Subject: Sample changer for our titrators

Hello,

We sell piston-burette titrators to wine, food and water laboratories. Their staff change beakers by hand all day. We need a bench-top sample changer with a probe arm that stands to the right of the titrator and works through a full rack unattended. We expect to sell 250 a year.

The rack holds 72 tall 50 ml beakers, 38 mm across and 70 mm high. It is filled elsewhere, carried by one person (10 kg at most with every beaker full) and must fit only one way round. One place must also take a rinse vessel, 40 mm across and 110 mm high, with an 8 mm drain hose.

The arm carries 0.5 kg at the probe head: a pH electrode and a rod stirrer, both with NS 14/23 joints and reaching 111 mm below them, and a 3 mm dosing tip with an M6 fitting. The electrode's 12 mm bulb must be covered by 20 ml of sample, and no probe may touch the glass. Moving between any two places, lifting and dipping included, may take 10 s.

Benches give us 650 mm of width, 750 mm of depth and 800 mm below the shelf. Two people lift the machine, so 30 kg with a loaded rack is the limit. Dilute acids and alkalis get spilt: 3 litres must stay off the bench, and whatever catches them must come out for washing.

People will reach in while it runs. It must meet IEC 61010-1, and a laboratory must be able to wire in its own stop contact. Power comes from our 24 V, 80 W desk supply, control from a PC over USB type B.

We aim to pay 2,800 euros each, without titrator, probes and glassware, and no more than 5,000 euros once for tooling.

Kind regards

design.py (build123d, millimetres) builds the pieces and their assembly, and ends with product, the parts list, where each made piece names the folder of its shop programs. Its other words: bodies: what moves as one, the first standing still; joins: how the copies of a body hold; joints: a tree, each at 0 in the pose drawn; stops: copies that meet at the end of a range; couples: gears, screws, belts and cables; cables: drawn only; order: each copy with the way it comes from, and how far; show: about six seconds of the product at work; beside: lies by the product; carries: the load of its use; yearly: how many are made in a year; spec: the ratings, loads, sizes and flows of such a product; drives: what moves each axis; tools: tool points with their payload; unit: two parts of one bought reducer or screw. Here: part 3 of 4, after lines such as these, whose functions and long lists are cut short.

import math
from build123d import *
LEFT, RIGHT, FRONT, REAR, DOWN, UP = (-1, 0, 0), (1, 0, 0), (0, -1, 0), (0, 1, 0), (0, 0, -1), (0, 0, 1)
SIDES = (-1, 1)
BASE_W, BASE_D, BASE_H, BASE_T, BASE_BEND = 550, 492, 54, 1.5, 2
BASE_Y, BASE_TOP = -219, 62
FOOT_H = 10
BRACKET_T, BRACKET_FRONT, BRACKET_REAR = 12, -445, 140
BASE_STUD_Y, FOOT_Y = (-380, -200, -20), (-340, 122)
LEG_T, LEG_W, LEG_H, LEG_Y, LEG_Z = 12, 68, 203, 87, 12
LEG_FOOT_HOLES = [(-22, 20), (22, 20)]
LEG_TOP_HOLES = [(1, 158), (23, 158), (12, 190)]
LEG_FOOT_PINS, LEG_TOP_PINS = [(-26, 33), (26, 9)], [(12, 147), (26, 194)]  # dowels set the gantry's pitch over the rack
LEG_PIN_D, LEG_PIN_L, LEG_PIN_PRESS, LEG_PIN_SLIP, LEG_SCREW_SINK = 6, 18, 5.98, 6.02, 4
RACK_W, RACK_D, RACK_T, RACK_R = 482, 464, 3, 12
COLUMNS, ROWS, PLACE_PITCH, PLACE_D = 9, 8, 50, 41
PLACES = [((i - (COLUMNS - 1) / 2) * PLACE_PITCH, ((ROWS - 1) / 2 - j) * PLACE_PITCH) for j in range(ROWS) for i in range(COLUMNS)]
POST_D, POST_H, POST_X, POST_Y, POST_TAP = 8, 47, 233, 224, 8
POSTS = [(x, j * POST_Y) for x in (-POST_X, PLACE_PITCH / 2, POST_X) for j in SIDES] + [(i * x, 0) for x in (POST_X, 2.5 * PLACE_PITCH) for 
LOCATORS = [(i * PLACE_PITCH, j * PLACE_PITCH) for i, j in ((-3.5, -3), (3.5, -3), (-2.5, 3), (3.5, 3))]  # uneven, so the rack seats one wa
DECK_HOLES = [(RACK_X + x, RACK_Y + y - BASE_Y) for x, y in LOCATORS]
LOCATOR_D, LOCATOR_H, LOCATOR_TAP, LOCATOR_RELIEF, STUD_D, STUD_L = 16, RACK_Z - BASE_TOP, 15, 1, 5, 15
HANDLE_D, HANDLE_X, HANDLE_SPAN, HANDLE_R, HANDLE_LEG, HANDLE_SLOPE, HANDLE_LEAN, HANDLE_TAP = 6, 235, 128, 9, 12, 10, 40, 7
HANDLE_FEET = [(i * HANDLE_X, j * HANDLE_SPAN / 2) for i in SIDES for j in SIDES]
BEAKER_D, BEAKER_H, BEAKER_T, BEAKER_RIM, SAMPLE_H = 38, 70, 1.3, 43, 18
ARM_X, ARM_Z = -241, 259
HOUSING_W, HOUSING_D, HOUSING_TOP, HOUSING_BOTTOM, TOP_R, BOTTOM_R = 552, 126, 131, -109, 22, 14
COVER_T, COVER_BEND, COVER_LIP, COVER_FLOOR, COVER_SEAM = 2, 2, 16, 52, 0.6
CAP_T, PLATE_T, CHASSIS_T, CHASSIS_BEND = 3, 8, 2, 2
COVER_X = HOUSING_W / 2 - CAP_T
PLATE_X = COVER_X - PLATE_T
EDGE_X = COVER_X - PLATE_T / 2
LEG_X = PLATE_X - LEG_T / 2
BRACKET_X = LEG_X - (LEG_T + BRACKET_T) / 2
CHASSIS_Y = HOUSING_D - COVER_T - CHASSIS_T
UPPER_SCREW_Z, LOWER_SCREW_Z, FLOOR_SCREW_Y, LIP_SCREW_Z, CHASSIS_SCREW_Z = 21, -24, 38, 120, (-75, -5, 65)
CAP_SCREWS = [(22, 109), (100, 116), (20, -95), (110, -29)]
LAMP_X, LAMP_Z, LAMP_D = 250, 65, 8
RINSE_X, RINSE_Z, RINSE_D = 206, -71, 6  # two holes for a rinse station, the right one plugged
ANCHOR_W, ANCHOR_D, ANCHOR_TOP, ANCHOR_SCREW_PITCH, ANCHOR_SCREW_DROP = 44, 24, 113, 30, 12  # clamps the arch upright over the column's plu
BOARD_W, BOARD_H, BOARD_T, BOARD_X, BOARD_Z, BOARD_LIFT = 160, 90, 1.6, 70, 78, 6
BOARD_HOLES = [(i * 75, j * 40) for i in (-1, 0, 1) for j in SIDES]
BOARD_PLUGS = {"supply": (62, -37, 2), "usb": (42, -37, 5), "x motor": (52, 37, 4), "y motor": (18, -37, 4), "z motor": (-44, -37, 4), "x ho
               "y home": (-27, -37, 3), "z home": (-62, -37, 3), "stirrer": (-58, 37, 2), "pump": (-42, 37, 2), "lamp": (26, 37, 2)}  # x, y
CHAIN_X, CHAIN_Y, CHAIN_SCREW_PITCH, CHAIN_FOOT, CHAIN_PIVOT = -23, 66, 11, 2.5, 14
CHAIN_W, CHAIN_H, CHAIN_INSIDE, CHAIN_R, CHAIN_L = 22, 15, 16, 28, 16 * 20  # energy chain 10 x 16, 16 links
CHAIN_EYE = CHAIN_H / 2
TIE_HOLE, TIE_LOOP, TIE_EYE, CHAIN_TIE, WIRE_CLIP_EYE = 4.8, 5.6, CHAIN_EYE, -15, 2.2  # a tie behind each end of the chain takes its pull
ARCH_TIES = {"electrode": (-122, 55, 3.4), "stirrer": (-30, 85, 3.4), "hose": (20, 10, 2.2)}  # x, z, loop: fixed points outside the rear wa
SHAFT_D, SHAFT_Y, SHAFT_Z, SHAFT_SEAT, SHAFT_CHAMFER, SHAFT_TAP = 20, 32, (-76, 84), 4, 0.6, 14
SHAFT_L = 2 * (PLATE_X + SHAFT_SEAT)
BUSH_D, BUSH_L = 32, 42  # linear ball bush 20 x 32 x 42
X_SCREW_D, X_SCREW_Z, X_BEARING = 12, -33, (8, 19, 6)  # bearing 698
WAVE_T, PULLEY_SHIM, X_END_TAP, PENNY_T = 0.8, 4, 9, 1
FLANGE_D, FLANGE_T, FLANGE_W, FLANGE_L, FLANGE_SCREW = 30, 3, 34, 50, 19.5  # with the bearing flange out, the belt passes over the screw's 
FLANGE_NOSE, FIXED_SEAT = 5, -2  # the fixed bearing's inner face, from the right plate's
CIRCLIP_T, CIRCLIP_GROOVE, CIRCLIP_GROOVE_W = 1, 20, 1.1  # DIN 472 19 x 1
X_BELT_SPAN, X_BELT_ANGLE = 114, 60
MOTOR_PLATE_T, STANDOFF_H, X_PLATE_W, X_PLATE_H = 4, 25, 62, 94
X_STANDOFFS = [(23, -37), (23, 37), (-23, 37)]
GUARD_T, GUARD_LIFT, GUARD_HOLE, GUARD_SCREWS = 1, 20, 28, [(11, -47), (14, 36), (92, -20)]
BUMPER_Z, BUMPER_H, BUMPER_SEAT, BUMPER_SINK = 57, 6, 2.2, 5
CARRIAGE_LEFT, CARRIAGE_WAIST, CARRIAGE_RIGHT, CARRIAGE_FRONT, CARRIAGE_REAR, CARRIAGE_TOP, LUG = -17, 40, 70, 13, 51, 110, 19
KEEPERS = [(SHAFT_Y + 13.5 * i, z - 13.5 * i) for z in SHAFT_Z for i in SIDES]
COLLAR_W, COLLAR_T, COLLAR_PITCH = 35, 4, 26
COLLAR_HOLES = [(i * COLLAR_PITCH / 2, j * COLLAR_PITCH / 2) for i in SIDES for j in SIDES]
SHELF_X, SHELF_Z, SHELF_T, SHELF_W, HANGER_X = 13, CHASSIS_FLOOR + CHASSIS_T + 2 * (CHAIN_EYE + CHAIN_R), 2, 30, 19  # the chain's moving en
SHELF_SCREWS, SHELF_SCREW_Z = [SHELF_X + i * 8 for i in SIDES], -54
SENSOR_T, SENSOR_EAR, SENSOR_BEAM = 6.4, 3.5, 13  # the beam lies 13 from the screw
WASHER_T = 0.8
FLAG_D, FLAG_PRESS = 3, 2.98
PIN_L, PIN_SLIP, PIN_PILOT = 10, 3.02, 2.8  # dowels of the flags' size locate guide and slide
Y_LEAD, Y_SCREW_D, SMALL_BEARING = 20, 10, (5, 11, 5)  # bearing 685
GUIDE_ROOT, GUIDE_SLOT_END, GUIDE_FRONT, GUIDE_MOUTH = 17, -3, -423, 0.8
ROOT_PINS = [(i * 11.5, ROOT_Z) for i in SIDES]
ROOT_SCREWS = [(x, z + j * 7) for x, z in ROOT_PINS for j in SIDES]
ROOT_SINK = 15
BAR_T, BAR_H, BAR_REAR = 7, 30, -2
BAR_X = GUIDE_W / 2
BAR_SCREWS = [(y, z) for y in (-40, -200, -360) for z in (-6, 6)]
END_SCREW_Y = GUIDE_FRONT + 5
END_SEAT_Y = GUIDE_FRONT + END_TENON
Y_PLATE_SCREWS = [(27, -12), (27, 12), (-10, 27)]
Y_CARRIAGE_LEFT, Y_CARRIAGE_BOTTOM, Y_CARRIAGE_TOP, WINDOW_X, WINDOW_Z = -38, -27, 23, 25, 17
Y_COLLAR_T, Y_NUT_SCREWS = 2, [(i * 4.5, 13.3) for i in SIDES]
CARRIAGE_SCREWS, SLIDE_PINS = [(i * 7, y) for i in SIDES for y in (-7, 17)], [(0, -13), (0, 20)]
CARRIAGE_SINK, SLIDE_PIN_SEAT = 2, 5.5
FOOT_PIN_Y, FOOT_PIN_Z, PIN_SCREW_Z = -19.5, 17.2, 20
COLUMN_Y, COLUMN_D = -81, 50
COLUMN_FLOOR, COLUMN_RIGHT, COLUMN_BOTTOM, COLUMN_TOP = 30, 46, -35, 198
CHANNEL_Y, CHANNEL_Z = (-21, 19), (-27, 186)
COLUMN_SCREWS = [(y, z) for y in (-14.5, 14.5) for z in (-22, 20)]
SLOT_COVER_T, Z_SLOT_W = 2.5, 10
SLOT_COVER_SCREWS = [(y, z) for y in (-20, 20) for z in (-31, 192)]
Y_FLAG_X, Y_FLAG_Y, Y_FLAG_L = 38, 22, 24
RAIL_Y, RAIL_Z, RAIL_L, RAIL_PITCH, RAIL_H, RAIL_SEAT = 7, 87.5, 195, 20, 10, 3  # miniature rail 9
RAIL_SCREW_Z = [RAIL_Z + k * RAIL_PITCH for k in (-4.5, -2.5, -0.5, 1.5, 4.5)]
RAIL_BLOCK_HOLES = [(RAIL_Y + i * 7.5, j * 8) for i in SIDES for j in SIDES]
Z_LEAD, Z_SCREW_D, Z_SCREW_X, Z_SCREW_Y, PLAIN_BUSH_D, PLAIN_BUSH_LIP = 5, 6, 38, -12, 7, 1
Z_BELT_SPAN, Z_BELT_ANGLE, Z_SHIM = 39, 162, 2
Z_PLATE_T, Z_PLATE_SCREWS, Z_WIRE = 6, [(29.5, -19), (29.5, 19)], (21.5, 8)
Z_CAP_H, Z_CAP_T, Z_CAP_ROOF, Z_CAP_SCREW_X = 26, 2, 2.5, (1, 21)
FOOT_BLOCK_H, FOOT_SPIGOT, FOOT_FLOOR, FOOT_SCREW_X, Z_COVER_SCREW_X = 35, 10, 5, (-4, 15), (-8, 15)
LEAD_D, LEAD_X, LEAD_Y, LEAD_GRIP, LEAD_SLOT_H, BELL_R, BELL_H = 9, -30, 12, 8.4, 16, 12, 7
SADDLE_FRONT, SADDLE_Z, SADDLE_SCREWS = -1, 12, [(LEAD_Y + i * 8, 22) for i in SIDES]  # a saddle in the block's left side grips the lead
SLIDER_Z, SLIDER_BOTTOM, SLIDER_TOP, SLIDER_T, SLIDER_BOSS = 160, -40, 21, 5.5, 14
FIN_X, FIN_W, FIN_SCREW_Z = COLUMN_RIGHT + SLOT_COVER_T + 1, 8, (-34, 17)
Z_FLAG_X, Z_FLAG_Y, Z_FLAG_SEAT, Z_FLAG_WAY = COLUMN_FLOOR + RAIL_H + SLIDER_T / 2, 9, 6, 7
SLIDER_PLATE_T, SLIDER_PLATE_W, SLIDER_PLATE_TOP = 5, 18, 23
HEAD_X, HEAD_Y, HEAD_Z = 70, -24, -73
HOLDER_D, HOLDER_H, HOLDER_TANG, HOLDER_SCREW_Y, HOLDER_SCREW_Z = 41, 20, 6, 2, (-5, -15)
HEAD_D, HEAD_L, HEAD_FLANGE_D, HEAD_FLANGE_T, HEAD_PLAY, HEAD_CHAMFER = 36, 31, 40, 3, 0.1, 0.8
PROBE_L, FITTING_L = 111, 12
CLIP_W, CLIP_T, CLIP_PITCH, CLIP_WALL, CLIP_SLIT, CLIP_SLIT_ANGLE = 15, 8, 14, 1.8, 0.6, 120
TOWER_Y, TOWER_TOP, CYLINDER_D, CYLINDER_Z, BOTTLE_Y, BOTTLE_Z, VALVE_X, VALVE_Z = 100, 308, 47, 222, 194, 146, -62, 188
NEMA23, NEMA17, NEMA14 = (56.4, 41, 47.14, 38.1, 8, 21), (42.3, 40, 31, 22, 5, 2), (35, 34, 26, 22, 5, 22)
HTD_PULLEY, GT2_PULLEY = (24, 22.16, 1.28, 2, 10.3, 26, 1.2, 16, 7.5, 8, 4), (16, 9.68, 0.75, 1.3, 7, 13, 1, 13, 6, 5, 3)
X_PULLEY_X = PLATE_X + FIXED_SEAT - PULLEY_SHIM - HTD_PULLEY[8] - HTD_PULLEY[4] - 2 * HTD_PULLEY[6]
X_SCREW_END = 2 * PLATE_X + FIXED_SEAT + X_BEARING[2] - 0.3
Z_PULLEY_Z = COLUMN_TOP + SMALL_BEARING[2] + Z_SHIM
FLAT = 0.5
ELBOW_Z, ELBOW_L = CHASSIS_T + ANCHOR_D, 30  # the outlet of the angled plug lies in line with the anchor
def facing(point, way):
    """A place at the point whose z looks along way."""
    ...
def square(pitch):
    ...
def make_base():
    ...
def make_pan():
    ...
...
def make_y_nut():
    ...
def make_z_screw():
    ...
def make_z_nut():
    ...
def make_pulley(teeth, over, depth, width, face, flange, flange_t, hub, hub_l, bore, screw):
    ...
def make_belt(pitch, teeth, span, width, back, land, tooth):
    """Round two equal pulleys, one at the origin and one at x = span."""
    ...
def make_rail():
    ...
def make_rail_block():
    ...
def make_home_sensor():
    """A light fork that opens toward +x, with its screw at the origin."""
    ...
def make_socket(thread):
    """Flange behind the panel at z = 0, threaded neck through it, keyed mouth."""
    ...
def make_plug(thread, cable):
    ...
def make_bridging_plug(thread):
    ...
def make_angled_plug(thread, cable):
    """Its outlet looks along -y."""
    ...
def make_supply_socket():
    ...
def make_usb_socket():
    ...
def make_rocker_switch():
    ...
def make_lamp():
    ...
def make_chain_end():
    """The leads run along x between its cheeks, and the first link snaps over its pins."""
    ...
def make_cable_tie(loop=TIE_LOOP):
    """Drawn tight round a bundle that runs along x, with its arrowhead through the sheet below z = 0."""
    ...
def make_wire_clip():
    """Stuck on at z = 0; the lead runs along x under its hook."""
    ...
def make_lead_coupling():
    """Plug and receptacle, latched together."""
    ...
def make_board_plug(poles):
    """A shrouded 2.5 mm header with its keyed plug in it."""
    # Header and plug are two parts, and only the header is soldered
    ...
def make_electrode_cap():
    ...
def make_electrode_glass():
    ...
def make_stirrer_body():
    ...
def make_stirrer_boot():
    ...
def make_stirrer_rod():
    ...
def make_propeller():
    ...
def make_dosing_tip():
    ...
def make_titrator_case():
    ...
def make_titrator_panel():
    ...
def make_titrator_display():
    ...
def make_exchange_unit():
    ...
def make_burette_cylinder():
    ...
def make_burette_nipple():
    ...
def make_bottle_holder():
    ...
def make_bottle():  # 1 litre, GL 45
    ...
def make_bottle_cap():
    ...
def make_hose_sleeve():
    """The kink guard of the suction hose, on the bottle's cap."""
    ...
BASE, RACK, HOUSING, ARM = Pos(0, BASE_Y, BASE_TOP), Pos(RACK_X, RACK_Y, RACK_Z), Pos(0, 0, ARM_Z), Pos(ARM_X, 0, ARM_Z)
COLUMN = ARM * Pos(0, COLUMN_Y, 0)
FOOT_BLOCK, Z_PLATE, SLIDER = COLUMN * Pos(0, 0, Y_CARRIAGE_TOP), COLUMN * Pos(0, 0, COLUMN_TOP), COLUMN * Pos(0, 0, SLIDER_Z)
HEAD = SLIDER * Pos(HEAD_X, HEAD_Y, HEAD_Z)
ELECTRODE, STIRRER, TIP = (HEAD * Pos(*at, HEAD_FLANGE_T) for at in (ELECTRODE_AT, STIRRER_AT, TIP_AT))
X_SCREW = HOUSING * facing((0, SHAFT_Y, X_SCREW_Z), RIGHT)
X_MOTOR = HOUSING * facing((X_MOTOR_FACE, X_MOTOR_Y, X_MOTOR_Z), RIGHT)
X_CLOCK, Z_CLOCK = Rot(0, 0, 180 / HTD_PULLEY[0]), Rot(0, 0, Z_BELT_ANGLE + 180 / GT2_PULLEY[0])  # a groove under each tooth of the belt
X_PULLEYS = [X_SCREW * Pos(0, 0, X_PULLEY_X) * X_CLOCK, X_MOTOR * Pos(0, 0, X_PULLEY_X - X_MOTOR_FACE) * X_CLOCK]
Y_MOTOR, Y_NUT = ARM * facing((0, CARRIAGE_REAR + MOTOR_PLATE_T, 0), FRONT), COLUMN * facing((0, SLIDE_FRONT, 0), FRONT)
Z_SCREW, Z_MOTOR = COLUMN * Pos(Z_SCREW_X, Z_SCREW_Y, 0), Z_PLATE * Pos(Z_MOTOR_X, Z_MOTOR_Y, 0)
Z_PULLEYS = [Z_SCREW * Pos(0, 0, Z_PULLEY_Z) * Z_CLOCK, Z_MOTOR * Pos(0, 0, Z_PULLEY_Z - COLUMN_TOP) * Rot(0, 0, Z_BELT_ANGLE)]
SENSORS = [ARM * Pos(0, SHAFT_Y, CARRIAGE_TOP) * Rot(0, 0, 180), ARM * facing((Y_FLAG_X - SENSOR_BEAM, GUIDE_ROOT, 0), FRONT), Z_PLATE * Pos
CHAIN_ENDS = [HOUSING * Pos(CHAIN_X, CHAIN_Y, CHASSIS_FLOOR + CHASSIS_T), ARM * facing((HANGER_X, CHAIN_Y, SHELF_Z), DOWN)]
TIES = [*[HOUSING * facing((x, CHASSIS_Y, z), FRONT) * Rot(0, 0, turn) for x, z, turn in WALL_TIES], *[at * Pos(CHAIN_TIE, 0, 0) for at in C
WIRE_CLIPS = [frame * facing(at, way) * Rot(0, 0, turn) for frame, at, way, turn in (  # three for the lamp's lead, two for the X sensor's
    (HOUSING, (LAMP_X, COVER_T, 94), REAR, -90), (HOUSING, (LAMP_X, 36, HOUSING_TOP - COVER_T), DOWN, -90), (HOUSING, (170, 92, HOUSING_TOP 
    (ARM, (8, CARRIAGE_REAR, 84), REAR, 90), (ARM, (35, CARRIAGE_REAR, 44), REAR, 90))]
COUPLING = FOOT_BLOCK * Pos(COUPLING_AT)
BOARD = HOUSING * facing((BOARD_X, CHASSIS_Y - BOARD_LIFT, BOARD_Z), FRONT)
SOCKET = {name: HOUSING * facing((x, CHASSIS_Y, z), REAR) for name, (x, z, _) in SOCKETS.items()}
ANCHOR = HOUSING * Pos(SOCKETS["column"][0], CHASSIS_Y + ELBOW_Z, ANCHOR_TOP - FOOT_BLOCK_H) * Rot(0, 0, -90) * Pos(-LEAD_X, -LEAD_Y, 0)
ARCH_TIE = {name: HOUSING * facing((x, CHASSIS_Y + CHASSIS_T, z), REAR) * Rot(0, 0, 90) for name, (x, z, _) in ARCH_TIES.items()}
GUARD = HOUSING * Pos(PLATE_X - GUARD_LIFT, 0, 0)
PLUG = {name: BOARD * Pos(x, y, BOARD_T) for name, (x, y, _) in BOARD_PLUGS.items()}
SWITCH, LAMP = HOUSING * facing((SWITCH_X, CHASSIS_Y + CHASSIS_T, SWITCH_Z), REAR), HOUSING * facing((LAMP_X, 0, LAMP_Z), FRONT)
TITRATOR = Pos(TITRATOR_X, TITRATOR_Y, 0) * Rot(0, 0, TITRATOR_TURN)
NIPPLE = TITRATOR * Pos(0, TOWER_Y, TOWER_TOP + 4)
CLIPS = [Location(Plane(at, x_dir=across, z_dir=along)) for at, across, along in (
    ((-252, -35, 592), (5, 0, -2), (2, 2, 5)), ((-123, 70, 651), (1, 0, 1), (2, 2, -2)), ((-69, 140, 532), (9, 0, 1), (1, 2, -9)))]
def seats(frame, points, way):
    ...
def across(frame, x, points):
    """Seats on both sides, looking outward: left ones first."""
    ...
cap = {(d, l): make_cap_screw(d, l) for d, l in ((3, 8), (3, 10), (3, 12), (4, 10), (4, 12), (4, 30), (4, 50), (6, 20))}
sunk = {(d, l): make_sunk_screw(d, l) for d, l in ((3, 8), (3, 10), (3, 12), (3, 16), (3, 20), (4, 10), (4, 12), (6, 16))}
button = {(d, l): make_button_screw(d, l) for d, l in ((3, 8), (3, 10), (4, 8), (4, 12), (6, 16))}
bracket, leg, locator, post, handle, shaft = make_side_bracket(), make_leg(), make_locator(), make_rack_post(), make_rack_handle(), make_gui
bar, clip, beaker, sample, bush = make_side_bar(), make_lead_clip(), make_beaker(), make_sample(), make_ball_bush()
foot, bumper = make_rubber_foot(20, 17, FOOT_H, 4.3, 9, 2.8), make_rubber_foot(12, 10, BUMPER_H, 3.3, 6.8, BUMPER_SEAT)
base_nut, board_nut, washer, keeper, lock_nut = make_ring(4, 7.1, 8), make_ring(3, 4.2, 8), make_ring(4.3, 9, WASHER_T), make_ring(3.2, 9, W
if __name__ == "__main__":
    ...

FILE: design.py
    standoff, guard_standoff, stud, saddle, lead_tie = make_standoff(STANDOFF_H), make_standoff(GUARD_LIFT), make_stud(), make_lead_saddle(), make_cable_tie(ARCH_TIES["electrode"][2])
    x_inner, x_outer, small_inner, small_outer = make_inner_ring(*X_BEARING), make_outer_ring(*X_BEARING), make_inner_ring(*SMALL_BEARING), make_outer_ring(*SMALL_BEARING)
    x_pulley, z_pulley, x_set, z_set = make_pulley(*HTD_PULLEY), make_pulley(*GT2_PULLEY), make_set_screw(4, 4), make_set_screw(3, 4)
    sensor, chain_end, small_socket, small_nut, large_nut = make_home_sensor(), make_chain_end(), make_socket(12), make_hex_nut(12, 14, 2.5), make_hex_nut(20, 23, 2.5)
    penny, pin, leg_pin, tie, wire_clip = make_ring(4.3, 12, PENNY_T), make_dowel(PIN_L), make_dowel(LEG_PIN_L, LEG_PIN_D), make_cable_tie(), make_wire_clip()
    plugs = {poles: make_board_plug(poles) for poles in (2, 3, 4, 5)}
    small_seats = [ARM * facing((0, END_SEAT_Y, 0), FRONT), Z_SCREW * Pos(0, 0, COLUMN_TOP)]
    x_seats, flange, legs = [X_SCREW * Pos(0, 0, z) for z in (-PLATE_X - X_BEARING[2], PLATE_X + FIXED_SEAT)], X_SCREW * Pos(0, 0, PLATE_X), Pos(0, LEG_Y, LEG_Z)
    rack_top, slider_face, side_face = RACK_T + POST_H, COLUMN_FLOOR + RAIL_H + SLIDER_T, BAR_X + BAR_T
    chain_holes = [(0, i * CHAIN_SCREW_PITCH / 2) for i in SIDES]
    assembly = Compound(children=[
        BASE * make_base(),  # Base-1
        *[at * base_nut for at in seats(Pos(), [(i * BRACKET_X, y, BASE_TOP) for i in SIDES for y in BASE_STUD_Y], DOWN)],  # Base standoff
        *[Pos(i * BRACKET_X, 0, FOOT_H) * bracket for i in SIDES],  # Side bracket

        *[at * cap[4, 50] for at in seats(Pos(), [(i * BRACKET_X, y, FOOT_H) for i in SIDES for y in BASE_STUD_Y], DOWN)],  # Base screw
        *[Pos(i * BRACKET_X, y, FOOT_H) * foot for i in SIDES for y in FOOT_Y],  # Foot
        *[at * cap[4, 10] for at in seats(Pos(), [(i * BRACKET_X, y, FOOT_H - 2.8) for i in SIDES for y in FOOT_Y], DOWN)],  # Foot screw
        BASE * make_pan(),  # Pan-1
        *[RACK * Pos(x, y, -LOCATOR_H) * locator for x, y in LOCATORS],  # Locator
        *[BASE * Pos(x, y, -BASE_T) * stud for x, y in DECK_HOLES],  # Locator stud
        RACK * make_rack_floor(),  # Rack floor-1
        RACK * Pos(0, 0, rack_top) * make_rack_top(),  # Rack top-1
        *[RACK * Pos(x, y, RACK_T) * post for x, y in POSTS],  # Rack post
        *[at * sunk[3, 10] for at in seats(RACK, [(x, y, 0) for x, y in POSTS], DOWN)],  # Lower post screw
        *[at * sunk[3, 10] for at in seats(RACK, [(x, y, rack_top + RACK_T) for x, y in POSTS], UP)],  # Upper post screw
        *[RACK * Rot(0, 0, turn) * Pos(HANDLE_X, 0, rack_top + RACK_T) * handle for turn in (180, 0)],  # Rack handle
        *[at * button[3, 8] for at in seats(RACK, [(x, y, rack_top) for x, y in HANDLE_FEET], DOWN)],  # Handle screw
        *[RACK * Pos(x, y, RACK_T) * beaker for x, y in PLACES],  # Beaker
        *[RACK * Pos(x, y, RACK_T + BEAKER_T) * sample for x, y in PLACES[-COLUMNS:]],  # Sample
        *[Pos(i * LEG_X, LEG_Y, LEG_Z) * leg for i in SIDES],  # Leg
        *[at * leg_pin for at in across(legs, BRACKET_X - BRACKET_T / 2, LEG_FOOT_PINS) + across(legs, LEG_X - LEG_T / 2, LEG_TOP_PINS)],  # Leg pin
        *[at * cap[6, 20] for at in across(legs, PLATE_X, LEG_FOOT_HOLES)],  # Leg bolt
        *[at * button[6, 16] for at in across(legs, COVER_X - LEG_SCREW_SINK, LEG_TOP_HOLES)],  # Leg screw
        HOUSING * Pos(-PLATE_X, 0, 0) * make_left_end_plate(),  # Left end plate-1
        HOUSING * Pos(-COVER_X, 0, 0) * make_slot_pad(),  # Slot pad-1
        HOUSING * Pos(PLATE_X, 0, 0) * make_right_end_plate(),  # Right end plate-1
        flange * make_bearing_flange(),  # Bearing flange-1
        *[flange * Pos(0, i * FLANGE_SCREW, PLATE_T) * sunk[3, 8] for i in SIDES],  # Flange screw
        x_seats[1] * Pos(0, 0, -CIRCLIP_T) * make_circlip(),  # X circlip-1
        HOUSING * Pos(-COVER_X, 0, 0) * make_left_end_cap(),  # Left end cap-1
        HOUSING * Pos(COVER_X, 0, 0) * make_right_end_cap(),  # Right end cap-1
        *[at * sunk[4, 10] for at in across(HOUSING, HOUSING_W / 2, CAP_SCREWS)],  # End cap screw
        HOUSING * make_upper_cover(),  # Upper cover-1
        HOUSING * make_lower_cover(),  # Lower cover-1
        *[at * button[3, 8] for at in seats(HOUSING, [(i * EDGE_X, 0, z) for z in (LOWER_SCREW_Z, UPPER_SCREW_Z) for i in SIDES], FRONT)],  # Front screw
        *[at * button[3, 8] for at in seats(HOUSING, [(i * EDGE_X, FLOOR_SCREW_Y, HOUSING_BOTTOM) for i in SIDES], DOWN)],  # Floor screw
        *[at * button[3, 8] for at in seats(HOUSING, [(i * EDGE_X, HOUSING_D, LIP_SCREW_Z) for i in SIDES], REAR)],  # Lip screw
        HOUSING * facing((RINSE_X, 0, RINSE_Z), FRONT) * make_hole_plug(),  # Hole plug-1
        LAMP * make_lamp(),  # Lamp-1
        LAMP * Pos(0, 0, -COVER_T - 2) * make_hex_nut(LAMP_D, 10, 2),  # Lamp nut-1
        HOUSING * make_chassis(),  # Chassis-1
        *[at * button[3, 8] for at in seats(HOUSING, [(i * EDGE_X, CHASSIS_Y + CHASSIS_T, z) for i in SIDES for z in CHASSIS_SCREW_Z], REAR)],  # Chassis screw
        *[BOARD * Pos(x, y, -BOARD_LIFT - CHASSIS_T) * board_nut for x, y in BOARD_HOLES],  # Board standoff
        BOARD * make_main_board(),  # Main board-1
        *[BOARD * Pos(x, y, BOARD_T) * button[3, 8] for x, y in BOARD_HOLES],  # Board screw
        *[PLUG[name] * plugs[2] for name, (_, _, poles) in BOARD_PLUGS.items() if poles == 2],  # Two-pole connector
        *[PLUG[name] * plugs[3] for name, (_, _, poles) in BOARD_PLUGS.items() if poles == 3],  # Three-pole connector
        *[PLUG[name] * plugs[4] for name, (_, _, poles) in BOARD_PLUGS.items() if poles == 4],  # Four-pole connector
        PLUG["usb"] * plugs[5],  # Five-pole connector-1
        SWITCH * make_rocker_switch(),  # Power switch-1
        SOCKET["supply"] * make_supply_socket(),  # Supply socket-1
        SOCKET["usb"] * make_usb_socket(),  # USB socket-1
        SOCKET["column"] * make_socket(20),  # Column socket-1
        *[SOCKET[name] * small_socket for name in ("stirrer", "pump")],  # Output socket
        *[SOCKET[name] * Pos(0, 0, CHASSIS_T) * small_nut for name in ("stirrer", "pump", "supply")],  # Small socket nut
        *[SOCKET[name] * Pos(0, 0, CHASSIS_T) * large_nut for name in ("column", "usb")],  # Large socket nut
        SOCKET["stop"] * make_socket(16),  # Stop socket-1
        SOCKET["stop"] * Pos(0, 0, CHASSIS_T) * make_hex_nut(16, 19, 2.5),  # Stop socket nut-1
        SOCKET["stop"] * make_bridging_plug(16),  # Stop plug-1
        SOCKET["column"] * make_angled_plug(20, LEAD_D),  # Column plug-1
        ANCHOR * make_lead_anchor(),  # Lead anchor-1
        *[at * button[4, 12] for at in seats(ANCHOR, [(LEAD_X + ELBOW_Z, LEAD_Y + i * ANCHOR_SCREW_PITCH / 2, FOOT_BLOCK_H - ANCHOR_SCREW_DROP) for i in SIDES], RIGHT)],  # Anchor screw
        *[ARCH_TIE[name] * lead_tie for name in ("electrode", "stirrer")],  # Lead tie
        ARCH_TIE["hose"] * make_cable_tie(ARCH_TIES["hose"][2]),  # Hose tie-1
        SOCKET["stirrer"] * make_plug(12, 3.4),  # Stirrer plug-1
        *[at * chain_end for at in CHAIN_ENDS],  # Chain end
        *[at * Pos(x, y, CHAIN_FOOT) * button[3, 10] for at in CHAIN_ENDS for x, y in chain_holes],  # Chain bolt
        *[at * facing((x, y, -t), DOWN) * lock_nut for at, t in zip(CHAIN_ENDS, (CHASSIS_T, SHELF_T)) for x, y in chain_holes],  # Chain nut
        ARM * make_chain_shelf(),  # Chain shelf-1
        *[at * button[3, 8] for at in seats(ARM, [(x, CARRIAGE_REAR + SHELF_T, SHELF_SCREW_Z) for x in SHELF_SCREWS], REAR)],  # Shelf screw
        *[at * tie for at in TIES],  # Cable tie
        *[at * wire_clip for at in WIRE_CLIPS],  # Wire clip
        *[at * shaft for at in seats(HOUSING, [(-SHAFT_L / 2, SHAFT_Y, z) for z in SHAFT_Z], RIGHT)],  # Guide shaft
        *[at * sunk[6, 16] for at in across(HOUSING, COVER_X, [(SHAFT_Y, z) for z in SHAFT_Z])],  # Shaft screw
        *[at * bumper for at in across(HOUSING, PLATE_X, [(SHAFT_Y, BUMPER_Z)])],  # Bumper
        *[at * Rot(180, 0, 0) * button[3, 8] for at in across(HOUSING, PLATE_X - BUMPER_SEAT, [(SHAFT_Y, BUMPER_Z)])],  # Bumper screw
        HOUSING * facing((-COVER_X, SHAFT_Y, CARRIAGE_TOP + SENSOR_T / 2), RIGHT) * make_dowel(16),  # X flag-1
        *[at * x_outer for at in x_seats],  # X bearing outer
        *[at * x_inner for at in x_seats],  # X bearing inner
        x_seats[0] * Pos(0, 0, -WAVE_T) * make_ring(16.2, 18.7, WAVE_T),  # X wave washer-1
        X_SCREW * Pos(0, 0, -PLATE_X) * X_CLOCK * make_x_screw(),  # X screw-1
        x_seats[1] * Pos(0, 0, -PULLEY_SHIM) * make_ring(8.05, 11, PULLEY_SHIM),  # X shim-1
        x_seats[1] * Pos(0, 0, X_BEARING[2]) * penny,  # X end washer-1
        x_seats[1] * Pos(0, 0, X_BEARING[2] + PENNY_T) * button[4, 8],  # X end screw-1
        *[at * x_pulley for at in X_PULLEYS],  # X pulley
        *[at * facing((HTD_PULLEY[9] / 2 - FLAT + 4, 0, HTD_PULLEY[8] / 2), RIGHT) * x_set for at in X_PULLEYS],  # X pulley screw
        X_SCREW * Pos(0, 0, X_PULLEY_X + HTD_PULLEY[8] + HTD_PULLEY[6] + HTD_PULLEY[4] / 2) * Rot(0, 0, X_BELT_ANGLE) * make_belt(3, HTD_PULLEY[0], X_BELT_SPAN, 9, 0.8, 0.38, [(0.35, 1.15), (0.8, 0.6), (1, 0)]),  # X belt-1
        GUARD * make_belt_guard(),  # Belt guard-1
        *[at * guard_standoff for at in seats(GUARD, [(GUARD_LIFT, y, z) for y, z in GUARD_SCREWS], LEFT)],  # Guard standoff
        *[at * button[4, 8] for at in seats(GUARD, [(-GUARD_T, y, z) for y, z in GUARD_SCREWS], LEFT)],  # Guard screw
        X_MOTOR * make_x_motor_plate(),  # X motor plate-1
        X_MOTOR * Rot(0, 0, 180) * make_stepper(*NEMA23),  # X motor-1
        X_MOTOR * X_CLOCK * make_rotor(*NEMA23),  # X rotor-1
        *[at * washer for at in seats(X_MOTOR, [(x, y, -5) for x, y in square(NEMA23[2])], DOWN)],  # X motor washer
        *[at * cap[4, 10] for at in seats(X_MOTOR, [(x, y, -5 - WASHER_T) for x, y in square(NEMA23[2])], DOWN)],  # X motor screw
        *[at * standoff for at in seats(X_MOTOR, [(x, y, MOTOR_PLATE_T + STANDOFF_H) for x, y in X_STANDOFFS], DOWN)],  # Motor standoff
        *[at * washer for at in seats(X_MOTOR, [(x, y, 0) for x, y in X_STANDOFFS], DOWN)],  # Tension washer
        *[at * cap[4, 12] for at in seats(X_MOTOR, [(x, y, -WASHER_T) for x, y in X_STANDOFFS], DOWN)],  # Tension screw
        ARM * make_x_carriage(),  # X carriage-1
        *[at * bush for at in seats(ARM, [(CARRIAGE_RIGHT - k * BUSH_L, SHAFT_Y, z) for k in (2, 1) for z in SHAFT_Z], RIGHT)],  # Ball bush
        *[at * keeper for at in seats(ARM, [(CARRIAGE_RIGHT, y, z) for y, z in KEEPERS], RIGHT)],  # Keeper washer
        *[at * button[3, 8] for at in seats(ARM, [(CARRIAGE_RIGHT + WASHER_T, y, z) for y, z in KEEPERS], RIGHT)],  # Keeper screw
        X_SCREW * Pos(0, 0, ARM_X + CARRIAGE_WAIST) * make_x_nut(),  # X nut-1
        X_SCREW * Pos(0, 0, ARM_X + CARRIAGE_WAIST) * make_nut_collar(),  # Nut collar-1
        *[X_SCREW * Pos(x, y, ARM_X + CARRIAGE_WAIST + COLLAR_T) * cap[3, 10] for x, y in COLLAR_HOLES],  # Collar screw
        *[at * sensor for at in SENSORS],  # Home sensor
        *[at * Pos(0, 0, SENSOR_EAR) * keeper for at in SENSORS],  # Sensor washer
        *[at * Pos(0, 0, SENSOR_EAR + WASHER_T) * button[3, 10] for at in SENSORS],  # Sensor screw
        ARM * make_y_guide(),  # Y guide-1
        *[at * cap[4, 30] for at in seats(ARM, [(x, CARRIAGE_REAR - ROOT_SINK, z) for x, z in ROOT_SCREWS], REAR)],  # Root screw
        *[at * pin for at in seats(ARM, [(x, GUIDE_ROOT + PIN_L / 2, z) for x, z in ROOT_PINS], FRONT)],  # Root pin
        *[ARM * Rot(0, turn, 0) * Pos(BAR_X, 0, 0) * bar for turn in (180, 0)],  # Side bar
        *[at * sunk[3, 12] for at in across(ARM, side_face, BAR_SCREWS)],  # Bar screw
        ARM * Pos(0, GUIDE_FRONT, 0) * make_end_block(),  # End block-1
        *[at * sunk[3, 20] for at in across(ARM, side_face, [(END_SCREW_Y, 0)])],  # End screw
        *[at * small_outer for at in small_seats],  # Small bearing outer
        *[at * small_inner for at in small_seats],  # Small bearing inner
        small_seats[0] * Pos(0, 0, SMALL_BEARING[2]) * make_ring(8.6, 10.8, WAVE_T),  # Y wave washer-1
        ARM * Pos(0, CARRIAGE_REAR, 0) * make_y_motor_plate(),  # Y motor plate-1
        Y_MOTOR * Rot(0, 0, 90) * make_stepper(*NEMA17),  # Y motor-1
        Y_MOTOR * make_y_screw(),  # Y screw-1
        *[Y_MOTOR * Pos(x, y, MOTOR_PLATE_T) * sunk[3, 8] for x, y in square(NEMA17[2])],  # Y motor screw
        *[at * sunk[4, 12] for at in seats(ARM, [(x, CARRIAGE_REAR + MOTOR_PLATE_T, z) for x, z in Y_PLATE_SCREWS], REAR)],  # Y plate screw
        COLUMN * make_y_carriage(),  # Y carriage-1
        COLUMN * make_y_slide(),  # Y slide-1
        *[COLUMN * Pos(x, y, WINDOW_Z - SLIDE_PIN_SEAT) * pin for x, y in SLIDE_PINS],  # Slide pin
        *[at * button[3, 10] for at in seats(COLUMN, [(x, y, Y_CARRIAGE_TOP - CARRIAGE_SINK) for x, y in CARRIAGE_SCREWS], UP)],  # Carriage screw
        COLUMN * Pos(0, FOOT_PIN_Y, FOOT_PIN_Z) * pin,  # Foot block pin-1
        COLUMN * facing((0, FOOT_PIN_Y - FLAG_D / 2 - 4, PIN_SCREW_Z), FRONT) * z_set,  # Pin screw-1
        Y_NUT * make_y_nut(),  # Y nut-1
        Y_NUT * make_y_nut_collar(),  # Y nut collar-1
        *[Y_NUT * Pos(x, y, Y_COLLAR_T) * button[3, 8] for x, y in Y_NUT_SCREWS],  # Y nut screw
        COLUMN * make_column(),  # Column-1
        *[at * sunk[3, 10] for at in seats(COLUMN, [(COLUMN_FLOOR, y, z) for y, z in COLUMN_SCREWS], RIGHT)],  # Column screw
        COLUMN * facing((Y_FLAG_X, CHANNEL_Y[1] + 0.5, 0), REAR) * make_dowel(Y_FLAG_L),  # Y flag-1
        COLUMN * facing((Y_FLAG_X + FLAG_D / 2 + 6, Y_FLAG_Y, 0), RIGHT) * make_set_screw(3, 6),  # Flag screw-1
        COLUMN * facing((COLUMN_FLOOR, RAIL_Y, RAIL_Z), RIGHT) * make_rail(),  # Z rail-1
        *[at * cap[3, 8] for at in seats(COLUMN, [(COLUMN_FLOOR + RAIL_SEAT, RAIL_Y, z) for z in RAIL_SCREW_Z], RIGHT)],  # Rail screw
        COLUMN * Pos(COLUMN_RIGHT, 0, 0) * make_slot_cover(),  # Slot cover-1
        *[at * sunk[3, 8] for at in seats(COLUMN, [(COLUMN_RIGHT + SLOT_COVER_T, y, z) for y, z in SLOT_COVER_SCREWS], RIGHT)],  # Slot cover screw
        Z_SCREW * Pos(0, 0, CHANNEL_Z[0]) * make_plain_bush(),  # Plain bush-1
        Z_SCREW * Z_CLOCK * make_z_screw(),  # Z screw-1
        small_seats[1] * Pos(0, 0, SMALL_BEARING[2]) * make_ring(5.05, 6.8, Z_SHIM),  # Z shim-1
        Z_PLATE * make_z_motor_plate(),  # Z motor plate-1
        *[Z_PLATE * Pos(x, y, Z_PLATE_T) * cap[3, 12] for x, y in Z_PLATE_SCREWS],  # Z plate screw
        Z_PLATE * Pos(*Z_WIRE, Z_PLATE_T) * make_wire_bush(),  # Wire bush-1
        Z_MOTOR * Rot(0, 0, 90) * make_stepper(*NEMA14),  # Z motor-1
        Z_MOTOR * Rot(0, 0, Z_BELT_ANGLE) * make_rotor(*NEMA14),  # Z rotor-1
        *[Z_MOTOR * Pos(x, y, Z_PLATE_T) * cap[3, 10] for x, y in square(NEMA14[2])],  # Z motor screw
        *[at * z_pulley for at in Z_PULLEYS],  # Z pulley
        *[at * facing((GT2_PULLEY[9] / 2 - FLAT + 4, 0, GT2_PULLEY[8] / 2), RIGHT) * z_set for at in Z_PULLEYS],  # Z pulley screw
        Z_SCREW * Pos(0, 0, Z_PULLEY_Z + GT2_PULLEY[8] + GT2_PULLEY[6] + GT2_PULLEY[4] / 2) * Rot(0, 0, Z_BELT_ANGLE) * make_belt(2, GT2_PULLEY[0], Z_BELT_SPAN, 6, 0.38, 0.25, [(0.2, 0.7), (0.48, 0.47), (0.62, 0)]),  # Z belt-1
        Z_PLATE * make_z_cap(),  # Z cap-1
        *[at * button[3, 8] for at in seats(Z_PLATE, [(x, COLUMN_D / 2, Z_PLATE_T / 2) for x in Z_CAP_SCREW_X], REAR)],  # Z cap screw
        FOOT_BLOCK * make_foot_block(),  # Foot block-1
        *[FOOT_BLOCK * Pos(x, 0, FOOT_FLOOR) * cap[3, 10] for x in FOOT_SCREW_X],  # Foot block screw
        *[at * saddle for at in (FOOT_BLOCK, ANCHOR)],  # Lead saddle
        *[at * sunk[3, 16] for host in (FOOT_BLOCK, ANCHOR) for at in seats(host, [(Y_CARRIAGE_LEFT, y, z) for y, z in SADDLE_SCREWS], LEFT)],  # Saddle screw
        COUPLING * make_lead_coupling(),  # Lead coupling-1
        FOOT_BLOCK * Pos(0, 0, FOOT_BLOCK_H) * make_z_motor_cover(),  # Z motor cover-1
        *[at * button[3, 8] for at in seats(FOOT_BLOCK, [(x, COLUMN_D / 2, FOOT_BLOCK_H + FOOT_SPIGOT / 2) for x in Z_COVER_SCREW_X], REAR)],  # Z cover screw
        SLIDER * facing((COLUMN_FLOOR, RAIL_Y, 0), RIGHT) * make_rail_block(),  # Z rail block-1
        SLIDER * make_slider(),  # Slider-1
        *[at * sunk[3, 8] for at in seats(SLIDER, [(slider_face, y, z) for y, z in RAIL_BLOCK_HOLES], RIGHT)],  # Slider screw
        SLIDER * Pos(Z_SCREW_X, Z_SCREW_Y, SLIDER_BOTTOM + SLIDER_BOSS) * make_z_nut(),  # Z nut-1
        SLIDER * Pos(Z_FLAG_X, Z_FLAG_Y, SLIDER_TOP - Z_FLAG_SEAT) * make_dowel(30),  # Z flag-1
        SLIDER * Pos(FIN_X, 0, 0) * make_slider_plate(),  # Slider plate-1
        *[at * sunk[3, 12] for at in seats(SLIDER, [(FIN_X + SLIDER_PLATE_T, 0, z) for z in FIN_SCREW_Z], RIGHT)],  # Fin screw
        HEAD * make_head_holder(),  # Head holder-1
        *[at * sunk[3, 12] for at in seats(SLIDER, [(FIN_X, HOLDER_SCREW_Y, HEAD_Z + z) for z in HOLDER_SCREW_Z], LEFT)],  # Holder screw
        HEAD * make_titration_head(),  # Titration head-1
        HEAD * facing((0, (HEAD_D - HEAD_PLAY) / 2 + 16, -HOLDER_H / 2), REAR) * make_thumb_screw(),  # Thumb screw-1
        ELECTRODE * make_electrode_cap(),  # Electrode cap-1
        ELECTRODE * make_electrode_glass(),  # Electrode glass-1
        STIRRER * make_stirrer_body(),  # Stirrer motor-1
        STIRRER * make_stirrer_boot(),  # Stirrer boot-1
        STIRRER * make_stirrer_rod(),  # Stirrer rod-1
        STIRRER * Pos(0, 0, -PROBE_L) * make_propeller(),  # Propeller-1
        TIP * make_dosing_tip(),  # Dosing tip-1
        *[at * clip for at in CLIPS],  # Lead clip
        TITRATOR * make_titrator_case(),  # Titrator case-1
        TITRATOR * make_titrator_panel(),  # Titrator keypad-1
        TITRATOR * make_titrator_display(),  # Titrator display-1
        TITRATOR * make_exchange_unit(),  # Exchange unit-1
        TITRATOR * Pos(0, TOWER_Y, CYLINDER_Z) * make_burette_cylinder(),  # Burette cylinder-1

        NIPPLE * make_burette_nipple(),  # Burette nipple-1
        TITRATOR * Pos(0, BOTTLE_Y, BOTTLE_Z) * make_bottle_holder(),  # Bottle holder-1
        TITRATOR * Pos(0, BOTTLE_Y, BOTTLE_Z) * make_bottle(),  # Bottle-1
        TITRATOR * Pos(0, BOTTLE_Y, BOTTLE_Z) * make_bottle_cap(),  # Bottle cap-1
        TITRATOR * Pos(0, BOTTLE_Y, BOTTLE_Z) * make_hose_sleeve(),  # Hose sleeve-1
    ])


# ---- The product

def made(folder, material, finish):
    return {"folder": folder, "material": material, "finish": finish}


def unit(name, material, finish, grams, threads=()):
    return {"bought": name, "material": material, "finish": finish, "grams": grams, **({"threads": list(threads)} if threads else {})}


def thread(male, d, pitch, start, end):
    return {"male": male, "d": d, "pitch": pitch, "from": list(start), "to": list(end)}


def flange_threads(motor):
    return [thread(False, 3, 0.5, (x, y, 0), (x, y, -4.5)) for x, y in square(motor[2])]


def copies(name, first, last=None):
    """copies("Leg", 2) are both legs, copies("Leg screw", 4, 6) the last three screws."""
    return [f"{name}-{k}" for k in (range(first, last + 1) if last else range(1, first + 1))]


def one(*names):
    return [name if name[-1].isdigit() or name[0] == "@" else f"{name}-1" for name in names]


def put(names, way=None, travel=30, **more):
    step = {"put": one(names) if isinstance(names, str) else names, **more}
    return {**step, "from": list(way), "travel": travel} if way else step


def group(name, *steps):
    return {"group": name, "steps": list(steps)}


def via(body, frame, point, way=None):
    """A point of a cable, given in a frame."""
    at = (frame * Pos(*point)).position
    return [body, [round(v, 2) for v in at], *([[round(v, 3) for v in ((frame * Pos(*point) * Pos(*way)).position - at).normalized()]] if way else [])]


def cable(d, finish, *points):
    return {"d": d, "finish": finish, "through": list(points)}


def from_socket(name, x, deep=9):
    return via("frame", SOCKET[name], (x, 0, -deep), DOWN)


def to_board(name, way, x=0):
    """In front of the board along way, and round into the plug."""
    return [via("frame", PLUG[name], (x - 12 * way[0], 0.5 - 12 * way[1], 22), way), via("frame", PLUG[name], (x, 0.5, 10), DOWN)]


def inside(*points):
    """Points of a fixed lead in the housing, each with its direction."""
    return [via("frame", HOUSING, point, way) for point, way in points]


def tied(lead, *ties, way=RIGHT):
    """Through cable ties, in the place that this lead has in its bundle."""
    y, z = BUNDLE[lead]
    return [via("arm" if k == len(TIES) - 1 else "frame", TIES[k], (0, y, TIE_EYE + z), way) for k in ties]


def clipped(body, *clips):
    return [via(body, WIRE_CLIPS[k], (x, 0, WIRE_CLIP_EYE), RIGHT) for k in clips for x in (-3, 3)]


def out_of_lead(y):
    """From the end of the grey jacket, through the foot block to the coupling."""
    return [*[via("column", FOOT_BLOCK, point, way) for point, way in (((LEAD_X, LEAD_Y + y, LEAD_SLOT_H), DOWN), ((-20, LEAD_Y + y, 6), RIGHT), ((2, LEAD_Y - 1 + y, 26), (1, 0, 3)))],
            via("column", COUPLING, (0, y, 0), UP)]


def round_shelf(lead):
    """Along the shelf's rear edge, round its left end, and into its tie."""
    y, z = BUNDLE[lead]
    return [via("arm", ARM, (u, v - y, w + z), way) for (u, v, w), way in (((20, 79, -27), LEFT), ((1, 79, -27), LEFT), ((-9.5, 72.5, -34.5), (0, -1, -1)))] + tied(lead, len(TIES) - 1)


def through_chain(y=0, z=0):
    """From the pivot on the carriage round the chain's loop to the pivot on the chassis; z is toward the inside of the loop."""
    loop, r = CHAIN_PIVOT + (CHAIN_L - math.pi * CHAIN_R - (CHAIN_X - ARM_X - HANGER_X)) / 2, CHAIN_R - z
    return [via("arm", CHAIN_ENDS[1], (CHAIN_PIVOT, y, CHAIN_EYE + z), RIGHT),
            *[via("frame", CHAIN_ENDS[0], (loop + r * math.sin(a), -y, CHAIN_EYE + CHAIN_R + r * math.cos(a)), (math.cos(a), 0, -math.sin(a))) for a in (0, math.pi / 2, math.pi)],
            via("frame", CHAIN_ENDS[0], (CHAIN_PIVOT, -y, CHAIN_EYE + z), LEFT)]


def to_the_wall(lead):
    """From the shelf through the chain, over the floor, and up the rear wall in its three ties."""
    y, z = BUNDLE[lead]
    return [*round_shelf(lead), *through_chain(y, z), via("frame", TIES[-2], (0, -y, TIE_EYE + z), LEFT),
            *inside(((-56 - y, 84, -97 + z), REAR), ((-38 - y, 110, -84 + z), (2, 1, 2))), *tied(lead, 0, 1, 2), *inside(((2, 99 + y, 64 + z), (3, -1, 0)))]


def over_arch(offset):
    """Through the three clips, from the column to the rear."""
    return [via(body, at, (*offset, i * CLIP_T / 2), UP) for body, at in zip(("column", "frame", "frame"), CLIPS) for i in SIDES]


def tied_outside(name, y=0):
    """Down through a tie on the outside of the rear wall."""
    return [via("frame", ARCH_TIE[name], (x, y, TIE_EYE), RIGHT) for x in (-4, 4)]


def bight(name, way):
    """Spare length behind the rear wall: out along way, and back to above the tie."""
    x, z, _ = ARCH_TIES[name]
    wall, back = CHASSIS_Y + CHASSIS_T, tuple(-v for v in way)
    return inside(*[((x + way[0] * u, wall + v, z + w), heading) for u, v, w, heading in ((40, 54, 92, way), (120, 42, 62, DOWN), (40, 16, 34, back))])


def to_titrator(y, r):
    """Along the bench behind the base, and in a loop up to the exchange unit."""
    return [via("frame", WORLD, (u, v + y, w + r), way) for (u, v, w), way in (((-262, 165, 0), (-1, -1, 0)), ((-300, 52, 0), (-1, -1, 0)), ((-352, 68, 41), UP), ((-330, 65, 139), (1, 0, 2)),
                                                                               ((-299, 38, 207), (0, -2, 1)), ((-342, 14, 205), (-5, -1, -1)))]


WORLD, BUNDLE = Pos(), [(0, 1.1), (-1.2, -1.2), (1.2, -1.2)]
AL, SHEET_AL, POM, STEEL = "aluminium 6061-T6", "aluminium 5052-H32", "acetal (POM)", "steel DC01"
WHITE, EPOXY, WHITE_POM, GREY_POM, BLACK_AL, BLACK_POM = "#f4f4f4 paint", "#1b1b1d paint", "#f4f4f0 plastic", "#9a9a98 plastic", "#1b1b1d anodised", "#1e1c1e plastic"
X_SET = "lead screw 12 x 20, PTFE coated, 540 long, ends machined, one tapped M4, with polymer nut"
Y_SET = "lead screw stepper motor NEMA 17, 42 x 40, 0.42 N m, 24 V 1.7 A, screw 10 x 20, 469 long, with polymer nut"
Z_SET = "lead screw 6 x 5, PTFE coated, 252 long, ends machined, with polymer nut"
X_DRIVE, Z_DRIVE = "NEMA stepper motor 23, 56 x 41, D shaft 8, 0.55 N m, 24 V 2 A", "NEMA stepper motor 14, 35 x 34, D shaft 5, 0.18 N m, 24 V 0.8 A"
RAIL_SET = "profile rail and carriage miniature 9, long, 195 long, stainless, 2.55 kN"
PH_PROBE, ROD_STIRRER = "pH combination electrode, NS 14/23, fixed lead", "rod stirrer 103 mm with motor 24 V 2 W, two-core lead, NS 14/23"
TITRATOR_SET, LAMP_SET = "piston-burette titrator with 20 ml exchange unit and 1 l bottle", "panel indicator lamp 8 mm, LED, 24 V DC, short body"
# Set screws, the Z nut, and the screws that go into metal on the moving axes take a medium threadlocker, all but the sensor screws
# Threadlocker cracks polycarbonate: the sensor screws come with a dry polyamide patch (DIN 267-28) and get 0.3 N m, 9 MPa under their washers
STANDARD = {
    "ISO4762 M3x8": ["Rail screw"], "ISO4762 M3x10": ["Collar screw", "Z motor screw", "Foot block screw"], "ISO4762 M3x12": ["Z plate screw"],
    "ISO4762 M4x10": ["Foot screw", "X motor screw"], "ISO4762 M4x12": ["Tension screw"], "ISO4762 M4x30": ["Root screw"], "ISO4762 M4x50": ["Base screw"],
    "ISO4762 M6x20": ["Leg bolt"],
    "ISO10642 M3x8": ["Y motor screw", "Slot cover screw", "Slider screw", "Flange screw"], "ISO10642 M3x10": ["Column screw"],
    "ISO10642 M3x12": ["Bar screw", "Fin screw", "Holder screw"], "ISO10642 M3x16": ["Saddle screw"], "ISO10642 M3x20": ["End screw"],
    "ISO10642 M4x10": ["End cap screw"], "ISO10642 M4x12": ["Y plate screw"], "ISO10642 M6x16": ["Shaft screw"],
    "ISO7380 M3x10": ["Carriage screw", "Chain bolt", "Sensor screw"], "ISO7380 M4x8": ["X end screw", "Guard screw"], "ISO7380 M4x12": ["Anchor screw"], "ISO7380 M6x16": ["Leg screw"],
    "ISO7380 M3x8": ["Handle screw", "Floor screw", "Lip screw", "Chassis screw", "Board screw", "Bumper screw", "Keeper screw", "Z cap screw", "Z cover screw", "Shelf screw", "Y nut screw"],
    "ISO4026 M3x4": ["Z pulley screw", "Pin screw"], "ISO4026 M3x6": ["Flag screw"], "ISO4026 M4x4": ["X pulley screw"],
    "ISO10511 M3": ["Chain nut"], "ISO7089 M4": ["Tension washer", "X motor washer"], "STANDOFF M4x8": ["Base standoff"], "STANDOFF M3x8": ["Board standoff"], "STUD M5x15": ["Locator stud"],
    "ISO2338 3x10": ["Foot block pin", "Root pin", "Slide pin"], "ISO2338 3x16": ["X flag"], "ISO2338 3x24": ["Y flag"], "ISO2338 3x30": ["Z flag"], "ISO2338 6x18": ["Leg pin"],
    "BEARING 698": ["X bearing outer", "X bearing inner"], "BEARING 685": ["Small bearing outer", "Small bearing inner"],
}
PIECES = {
    "Base": made("base", STEEL, "#2b2423 paint"),
    "Side bracket": made("side_bracket", SHEET_AL, BLACK_AL),
    "Leg": made("leg", SHEET_AL, BLACK_AL),
    "Pan": made("pan", "PP", "#ececec plastic"),
    "Locator": made("locator", POM, BLACK_POM),
    "Rack floor": made("rack_floor", SHEET_AL, EPOXY),
    "Rack top": made("rack_top", SHEET_AL, EPOXY),
    "Rack post": made("rack_post", AL, EPOXY),
    "Rack handle": made("rack_handle", "stainless steel 304", EPOXY),
    "Left end plate": made("left_end_plate", AL, BLACK_AL),
    "Right end plate": made("right_end_plate", AL, BLACK_AL),
    "Left end cap": made("left_end_cap", SHEET_AL, WHITE),
    "Right end cap": made("right_end_cap", SHEET_AL, WHITE),
    "Upper cover": made("upper_cover", SHEET_AL, WHITE),
    "Lower cover": made("lower_cover", SHEET_AL, WHITE),
    "Chassis": made("chassis", SHEET_AL, BLACK_AL),
    "Main board": made("main_board", "FR4", "green"),
    "Guide shaft": made("guide_shaft", "hardened shaft steel", "chrome"),
    "X motor plate": made("x_motor_plate", "mild steel S235", "zinc steel"),
    "X carriage": made("x_carriage", AL, BLACK_AL),
    "Nut collar": made("nut_collar", SHEET_AL, BLACK_AL),
    "Y motor plate": made("y_motor_plate", SHEET_AL, BLACK_AL),
    "Y guide": made("y_guide", AL, BLACK_AL),
    "Side bar": made("side_bar", AL, WHITE),
    "End block": made("end_block", POM, WHITE_POM),
    "Y carriage": made("y_carriage", AL, WHITE),
    "Y slide": made("y_slide", POM, GREY_POM),
    "Y nut collar": made("y_nut_collar", SHEET_AL, BLACK_AL),
    "Column": made("column", AL, WHITE),
    "Slot cover": made("slot_cover", SHEET_AL, WHITE),
    "Slider": made("slider", AL, BLACK_AL),
    "Z motor plate": made("z_motor_plate", AL, "aluminium"),
    "Z cap": made("z_cap", POM, WHITE_POM),
    "Z motor cover": made("z_motor_cover", STEEL, "#151214 paint"),
    "Foot block": made("foot_block", POM, "#131113 plastic"),
    "Slider plate": made("slider_plate", SHEET_AL, WHITE),
    "Head holder": made("head_holder", POM, WHITE_POM),
    "Titration head": made("titration_head", "PP", "#efeeea plastic"),
    "Lead clip": made("lead_clip", "PA12", WHITE_POM),
    "Lead saddle": made("lead_saddle", POM, "#131113 plastic"),
    "Bearing flange": made("bearing_flange", AL, BLACK_AL),
    "Chain shelf": made("chain_shelf", SHEET_AL, BLACK_AL),
    "Belt guard": made("belt_guard", STEEL, "#151214 paint"),
    "Lead anchor": made("lead_anchor", POM, "#131113 plastic"),
    "Slot pad": made("slot_pad", "foam", "black rubber"),  # closed-cell EPDM
    **{name: {"bought": size} for size, names in STANDARD.items() for name in names},
    "Front screw": {"bought": "ISO7380 M3x8", "finish": WHITE},
    **{name: {"bought": "ISO10642 M3x10", "material": "stainless steel 304", "finish": "steel"} for name in ("Lower post screw", "Upper post screw")},
    "Foot": unit("rubber foot 20 x 10, screw hole M4, 9 kg", "rubber", "black rubber", 3.4),
    "Bumper": unit("rubber foot 12 x 6, screw hole M3, 3 kg", "rubber", "black rubber", 0.9),
    "X end washer": unit("large or penny washer ISO7093 M4, 12 x 1, zinc steel", "steel", "zinc steel", 0.8),
    "X circlip": unit("bore circlip DIN 472 19 x 1, groove 20 x 1.1", "spring steel", "blackened steel", 0.8),
    "Cable tie": unit("push-mount cable tie 2.5 x 100, arrowhead for a 4.8 hole in 2 mm sheet", "PA6", "black plastic", 0.4),
    **{name: unit(f"releasable push-mount cable tie 2.5 x 100, arrowhead for a 4.8 hole in 2 mm sheet, round {what}", "PA6", "black plastic", 0.4) for name, what in (("Lead tie", "a lead"), ("Hose tie", "the hose"))},
    "Wire clip": unit("self-adhesive cable clip 10 x 10 for leads to 2 mm", "PA6", "black plastic", 0.2),
    "Lead coupling": unit("wire-to-wire connector, 2 mm pitch, keyed and latched, 8 poles, 3 A", "PA6", "#efe9d8 plastic", 1.5),
    "Hole plug": unit("snap-in blanking cap for a 6 mm hole, white nylon", "PA6", WHITE_POM, 0.2),
    **{name: unit("large or penny washer ISO7093 M3, 9 x 0.8, zinc steel", "steel", "zinc steel", 0.35) for name in ("Keeper washer", "Sensor washer")},
    **{name: unit(f"hexagon spacer bolt M4 x {h}, stud 6, tapped 10 deep, steel", "steel", "zinc steel", grams, [thread(True, 4, 0.7, (0, 0, 0), (0, 0, -6)), thread(False, 4, 0.7, (0, 0, h), (0, 0, h - 10))])
       for name, h, grams in (("Motor standoff", STANDOFF_H, 8), ("Guard standoff", GUARD_LIFT, 6.3))},
    "Thumb screw": unit("knurled thumb screw M4 x 16, with collar, head 16 x 9.5", "stainless steel 303", "steel", 9, [thread(True, 4, 0.7, (0, 0, 0), (0, 0, -16))]),
    "Ball bush": unit("linear ball bush 20 x 32 x 42, stainless, with wipers, 882 N", "stainless steel 420", "ground steel", 87),
    "Plain bush": unit("flanged plain bush 5 x 7 x 5, flange 11, plastic", "PA6", "#3a3a3a plastic", 0.2),
    # Both wave washers are drawn as flat rings of their fitted height, pressed 0.7 from free
    "X wave washer": unit("wave washer for bearing 698, 16.2 x 18.7, free height 1.5", "spring steel", "blackened steel", 0.2),
    "Y wave washer": unit("wave washer for bearing 685, 8.6 x 10.8, free height 1.5", "spring steel", "blackened steel", 0.1),
    "X shim": unit("spacer sleeve 8 x 11 x 4", "steel", "steel", 1.4),
    "Z shim": unit("spacer sleeve 5 x 6.8 x 2", "steel", "steel", 0.3),
    "X screw": unit(X_SET, "stainless steel 303", "#232427 paint", 400, [thread(False, 4, 0.7, (0, 0, X_SCREW_END), (0, 0, X_SCREW_END - X_END_TAP))]),
    "X nut": unit(X_SET, POM, BLACK_POM, 10),
    "X motor": unit(X_DRIVE, "laminated steel", "black paint", 340),
    "X rotor": unit(X_DRIVE, "steel", "ground steel", 130),
    "X pulley": unit("timing pulley HTD 3M, 24 teeth, 9 mm belt, bore 8", AL, "aluminium", 14, [thread(False, 4, 0.7, (4, 0, 3.75), (8, 0, 3.75))]),
    "X belt": {**unit("timing belt round-tooth 3 mm, 9 wide, endless, 300 long, 100 teeth", "rubber", "black rubber", 6), "flexible": True},
    "Y motor": unit(Y_SET, "laminated steel", "black paint", 220, flange_threads(NEMA17)),
    "Y screw": unit(Y_SET, "stainless steel 303", "#232427 paint", 290),
    "Y nut": unit(Y_SET, POM, BLACK_POM, 4),
    "Z screw": unit(Z_SET, "stainless steel 303", "#232427 paint", 46),
    "Z nut": unit(Z_SET, POM, BLACK_POM, 2, [thread(True, 10, 1, (0, 0, 0), (0, 0, -9))]),
    "Z motor": unit(Z_DRIVE, "laminated steel", "black paint", 130, flange_threads(NEMA14)),
    "Z rotor": unit(Z_DRIVE, "steel", "ground steel", 40),
    "Z pulley": unit("timing pulley GT2, 16 teeth, 6 mm belt, bore 5", AL, "aluminium", 3.5, [thread(False, 3, 0.5, (2.5, 0, 3), (6.5, 0, 3))]),
    "Z belt": {**unit("timing belt round-tooth 2 mm, 6 wide, endless, 110 long, 55 teeth", "rubber", "black rubber", 1), "flexible": True},
    "Z rail": unit(RAIL_SET, "stainless steel 420", "ground steel", 74),
    "Z rail block": unit(RAIL_SET, "stainless steel 420", "ground steel", 26, [thread(False, 3, 0.5, (y - RAIL_Y, z, RAIL_H), (y - RAIL_Y, z, RAIL_H - 3)) for y, z in RAIL_BLOCK_HOLES]),
    "Home sensor": unit("slotted optical sensor 5 V, gap 5, with two locating pegs and three-core lead", "PC", "black plastic", 2),
    # The chain is bought whole; its two end brackets are pieces, and its links stand among the cables
    "Chain end": unit("energy chain 10 x 16, bend radius 28, 16 opening links between two end brackets", "PA6-GF30", "black plastic", 2),
    "Lamp": unit(LAMP_SET, "brass", "#2a2a2c plastic", 3, [thread(True, LAMP_D, 0.75, (0, 0, 0), (0, 0, -6))]),
    "Lamp nut": unit("panel nut M8 x 0.75", "brass", "nickel", 0.6, [thread(False, LAMP_D, 0.75, (0, 0, 0), (0, 0, 2))]),
    "Power switch": unit("rectangular rocker switch 21 x 15, cut-out 19.2 x 13, 1-pole, 6 A", "PA6", "black plastic", 3.7),
    "Supply socket": unit("metal DC power inlet for a 5.5 x 2.5 plug, rear mounted, M12, 24 V 5 A", "brass", "nickel", 5, [thread(True, 12, 1, (0, 0, 0), (0, 0, 11))]),
    "USB socket": unit("USB type B panel socket, M20", "PA6", "black plastic", 8, [thread(True, 20, 1, (0, 0, 0), (0, 0, 7))]),
    "Column socket": unit("circular panel socket M20, keyed, 8 poles, 60 V 4 A", "zinc", "nickel", 18, [thread(True, 20, 1, (0, 0, 0), (0, 0, 11))]),
    "Column plug": unit("circular cable plug M20, angled, keyed, 8 poles, 9 mm cable, 60 V 4 A", "zinc", "nickel", 45, [thread(False, 20, 1, (0, 0, 5), (0, 0, 11))]),
    "Stop socket": unit("circular panel socket M16, keyed, 2 poles, 60 V 7 A", "zinc", "nickel", 11, [thread(True, 16, 1, (0, 0, 0), (0, 0, 11))]),
    "Stop plug": unit("circular bridging plug M16, keyed, 2 poles linked, 60 V 7 A", "zinc", "nickel", 16, [thread(False, 16, 1, (0, 0, 5), (0, 0, 11))]),
    "Stop socket nut": unit("panel nut M16 x 1", "brass", "nickel", 2.2, [thread(False, 16, 1, (0, 0, 0), (0, 0, 2.5))]),
    "Output socket": unit("circular panel socket M12, keyed, 2 poles, 60 V 4 A", "zinc", "nickel", 6, [thread(True, 12, 1, (0, 0, 0), (0, 0, 11))]),
    "Stirrer plug": unit("circular cable plug M12, keyed, 2 poles, 60 V 4 A", "zinc", "nickel", 13, [thread(False, 12, 1, (0, 0, 5), (0, 0, 11))]),
    "Small socket nut": unit("panel nut M12 x 1", "brass", "nickel", 1.2, [thread(False, 12, 1, (0, 0, 0), (0, 0, 2.5))]),
    "Large socket nut": unit("panel nut M20 x 1", "brass", "nickel", 3, [thread(False, 20, 1, (0, 0, 0), (0, 0, 2.5))]),
    **{f"{word}-pole connector": unit(f"XH header with keyed plug, {poles} poles, 3 A", "PA6", "#efe9d8 plastic", 0.2 * poles) for poles, word in ((2, "Two"), (3, "Three"), (4, "Four"), (5, "Five"))},
    "Electrode cap": unit(PH_PROBE, "PP", "#151515 plastic", 28),
    "Electrode glass": unit(PH_PROBE, "glass", "#e2a23c plastic", 14),
    "Stirrer motor": unit(ROD_STIRRER, "PP", "#d9d5cb plastic", 70),
    "Stirrer boot": unit(ROD_STIRRER, "TPE", "black rubber", 3),
    "Stirrer rod": unit(ROD_STIRRER, "PTFE", "#d8d6d0 plastic", 6),
    "Propeller": unit("push-on three-blade propeller 12 mm for a 4 mm stirrer shaft", "PTFE", "#e6e4de plastic", 1),
    "Wire bush": unit("flanged insulating bush 2.6 x 4.2 x 6, nylon", "PA6", "black plastic", 0.1),
    "Dosing tip": unit("dosing tip 3 mm with M6 tube fitting", "PTFE", "#e8e8ec plastic", 3, [thread(True, 6, 1, (0, 0, 0), (0, 0, -FITTING_L))]),
    "Beaker": unit("beaker 50 ml, tall form, 38 x 70", "glass", "clear", 28),
    "Sample": {**unit("wine sample, 17 ml", "water", "#6e1410 plastic", 17), "prop": True},
    "Titrator case": unit(TITRATOR_SET, "PP", "#ececec plastic", 2300),
    "Titrator keypad": unit(TITRATOR_SET, "PET", "#0c0c0d plastic", 30),
    "Titrator display": unit(TITRATOR_SET, "glass", "#4a4c4e plastic", 9),
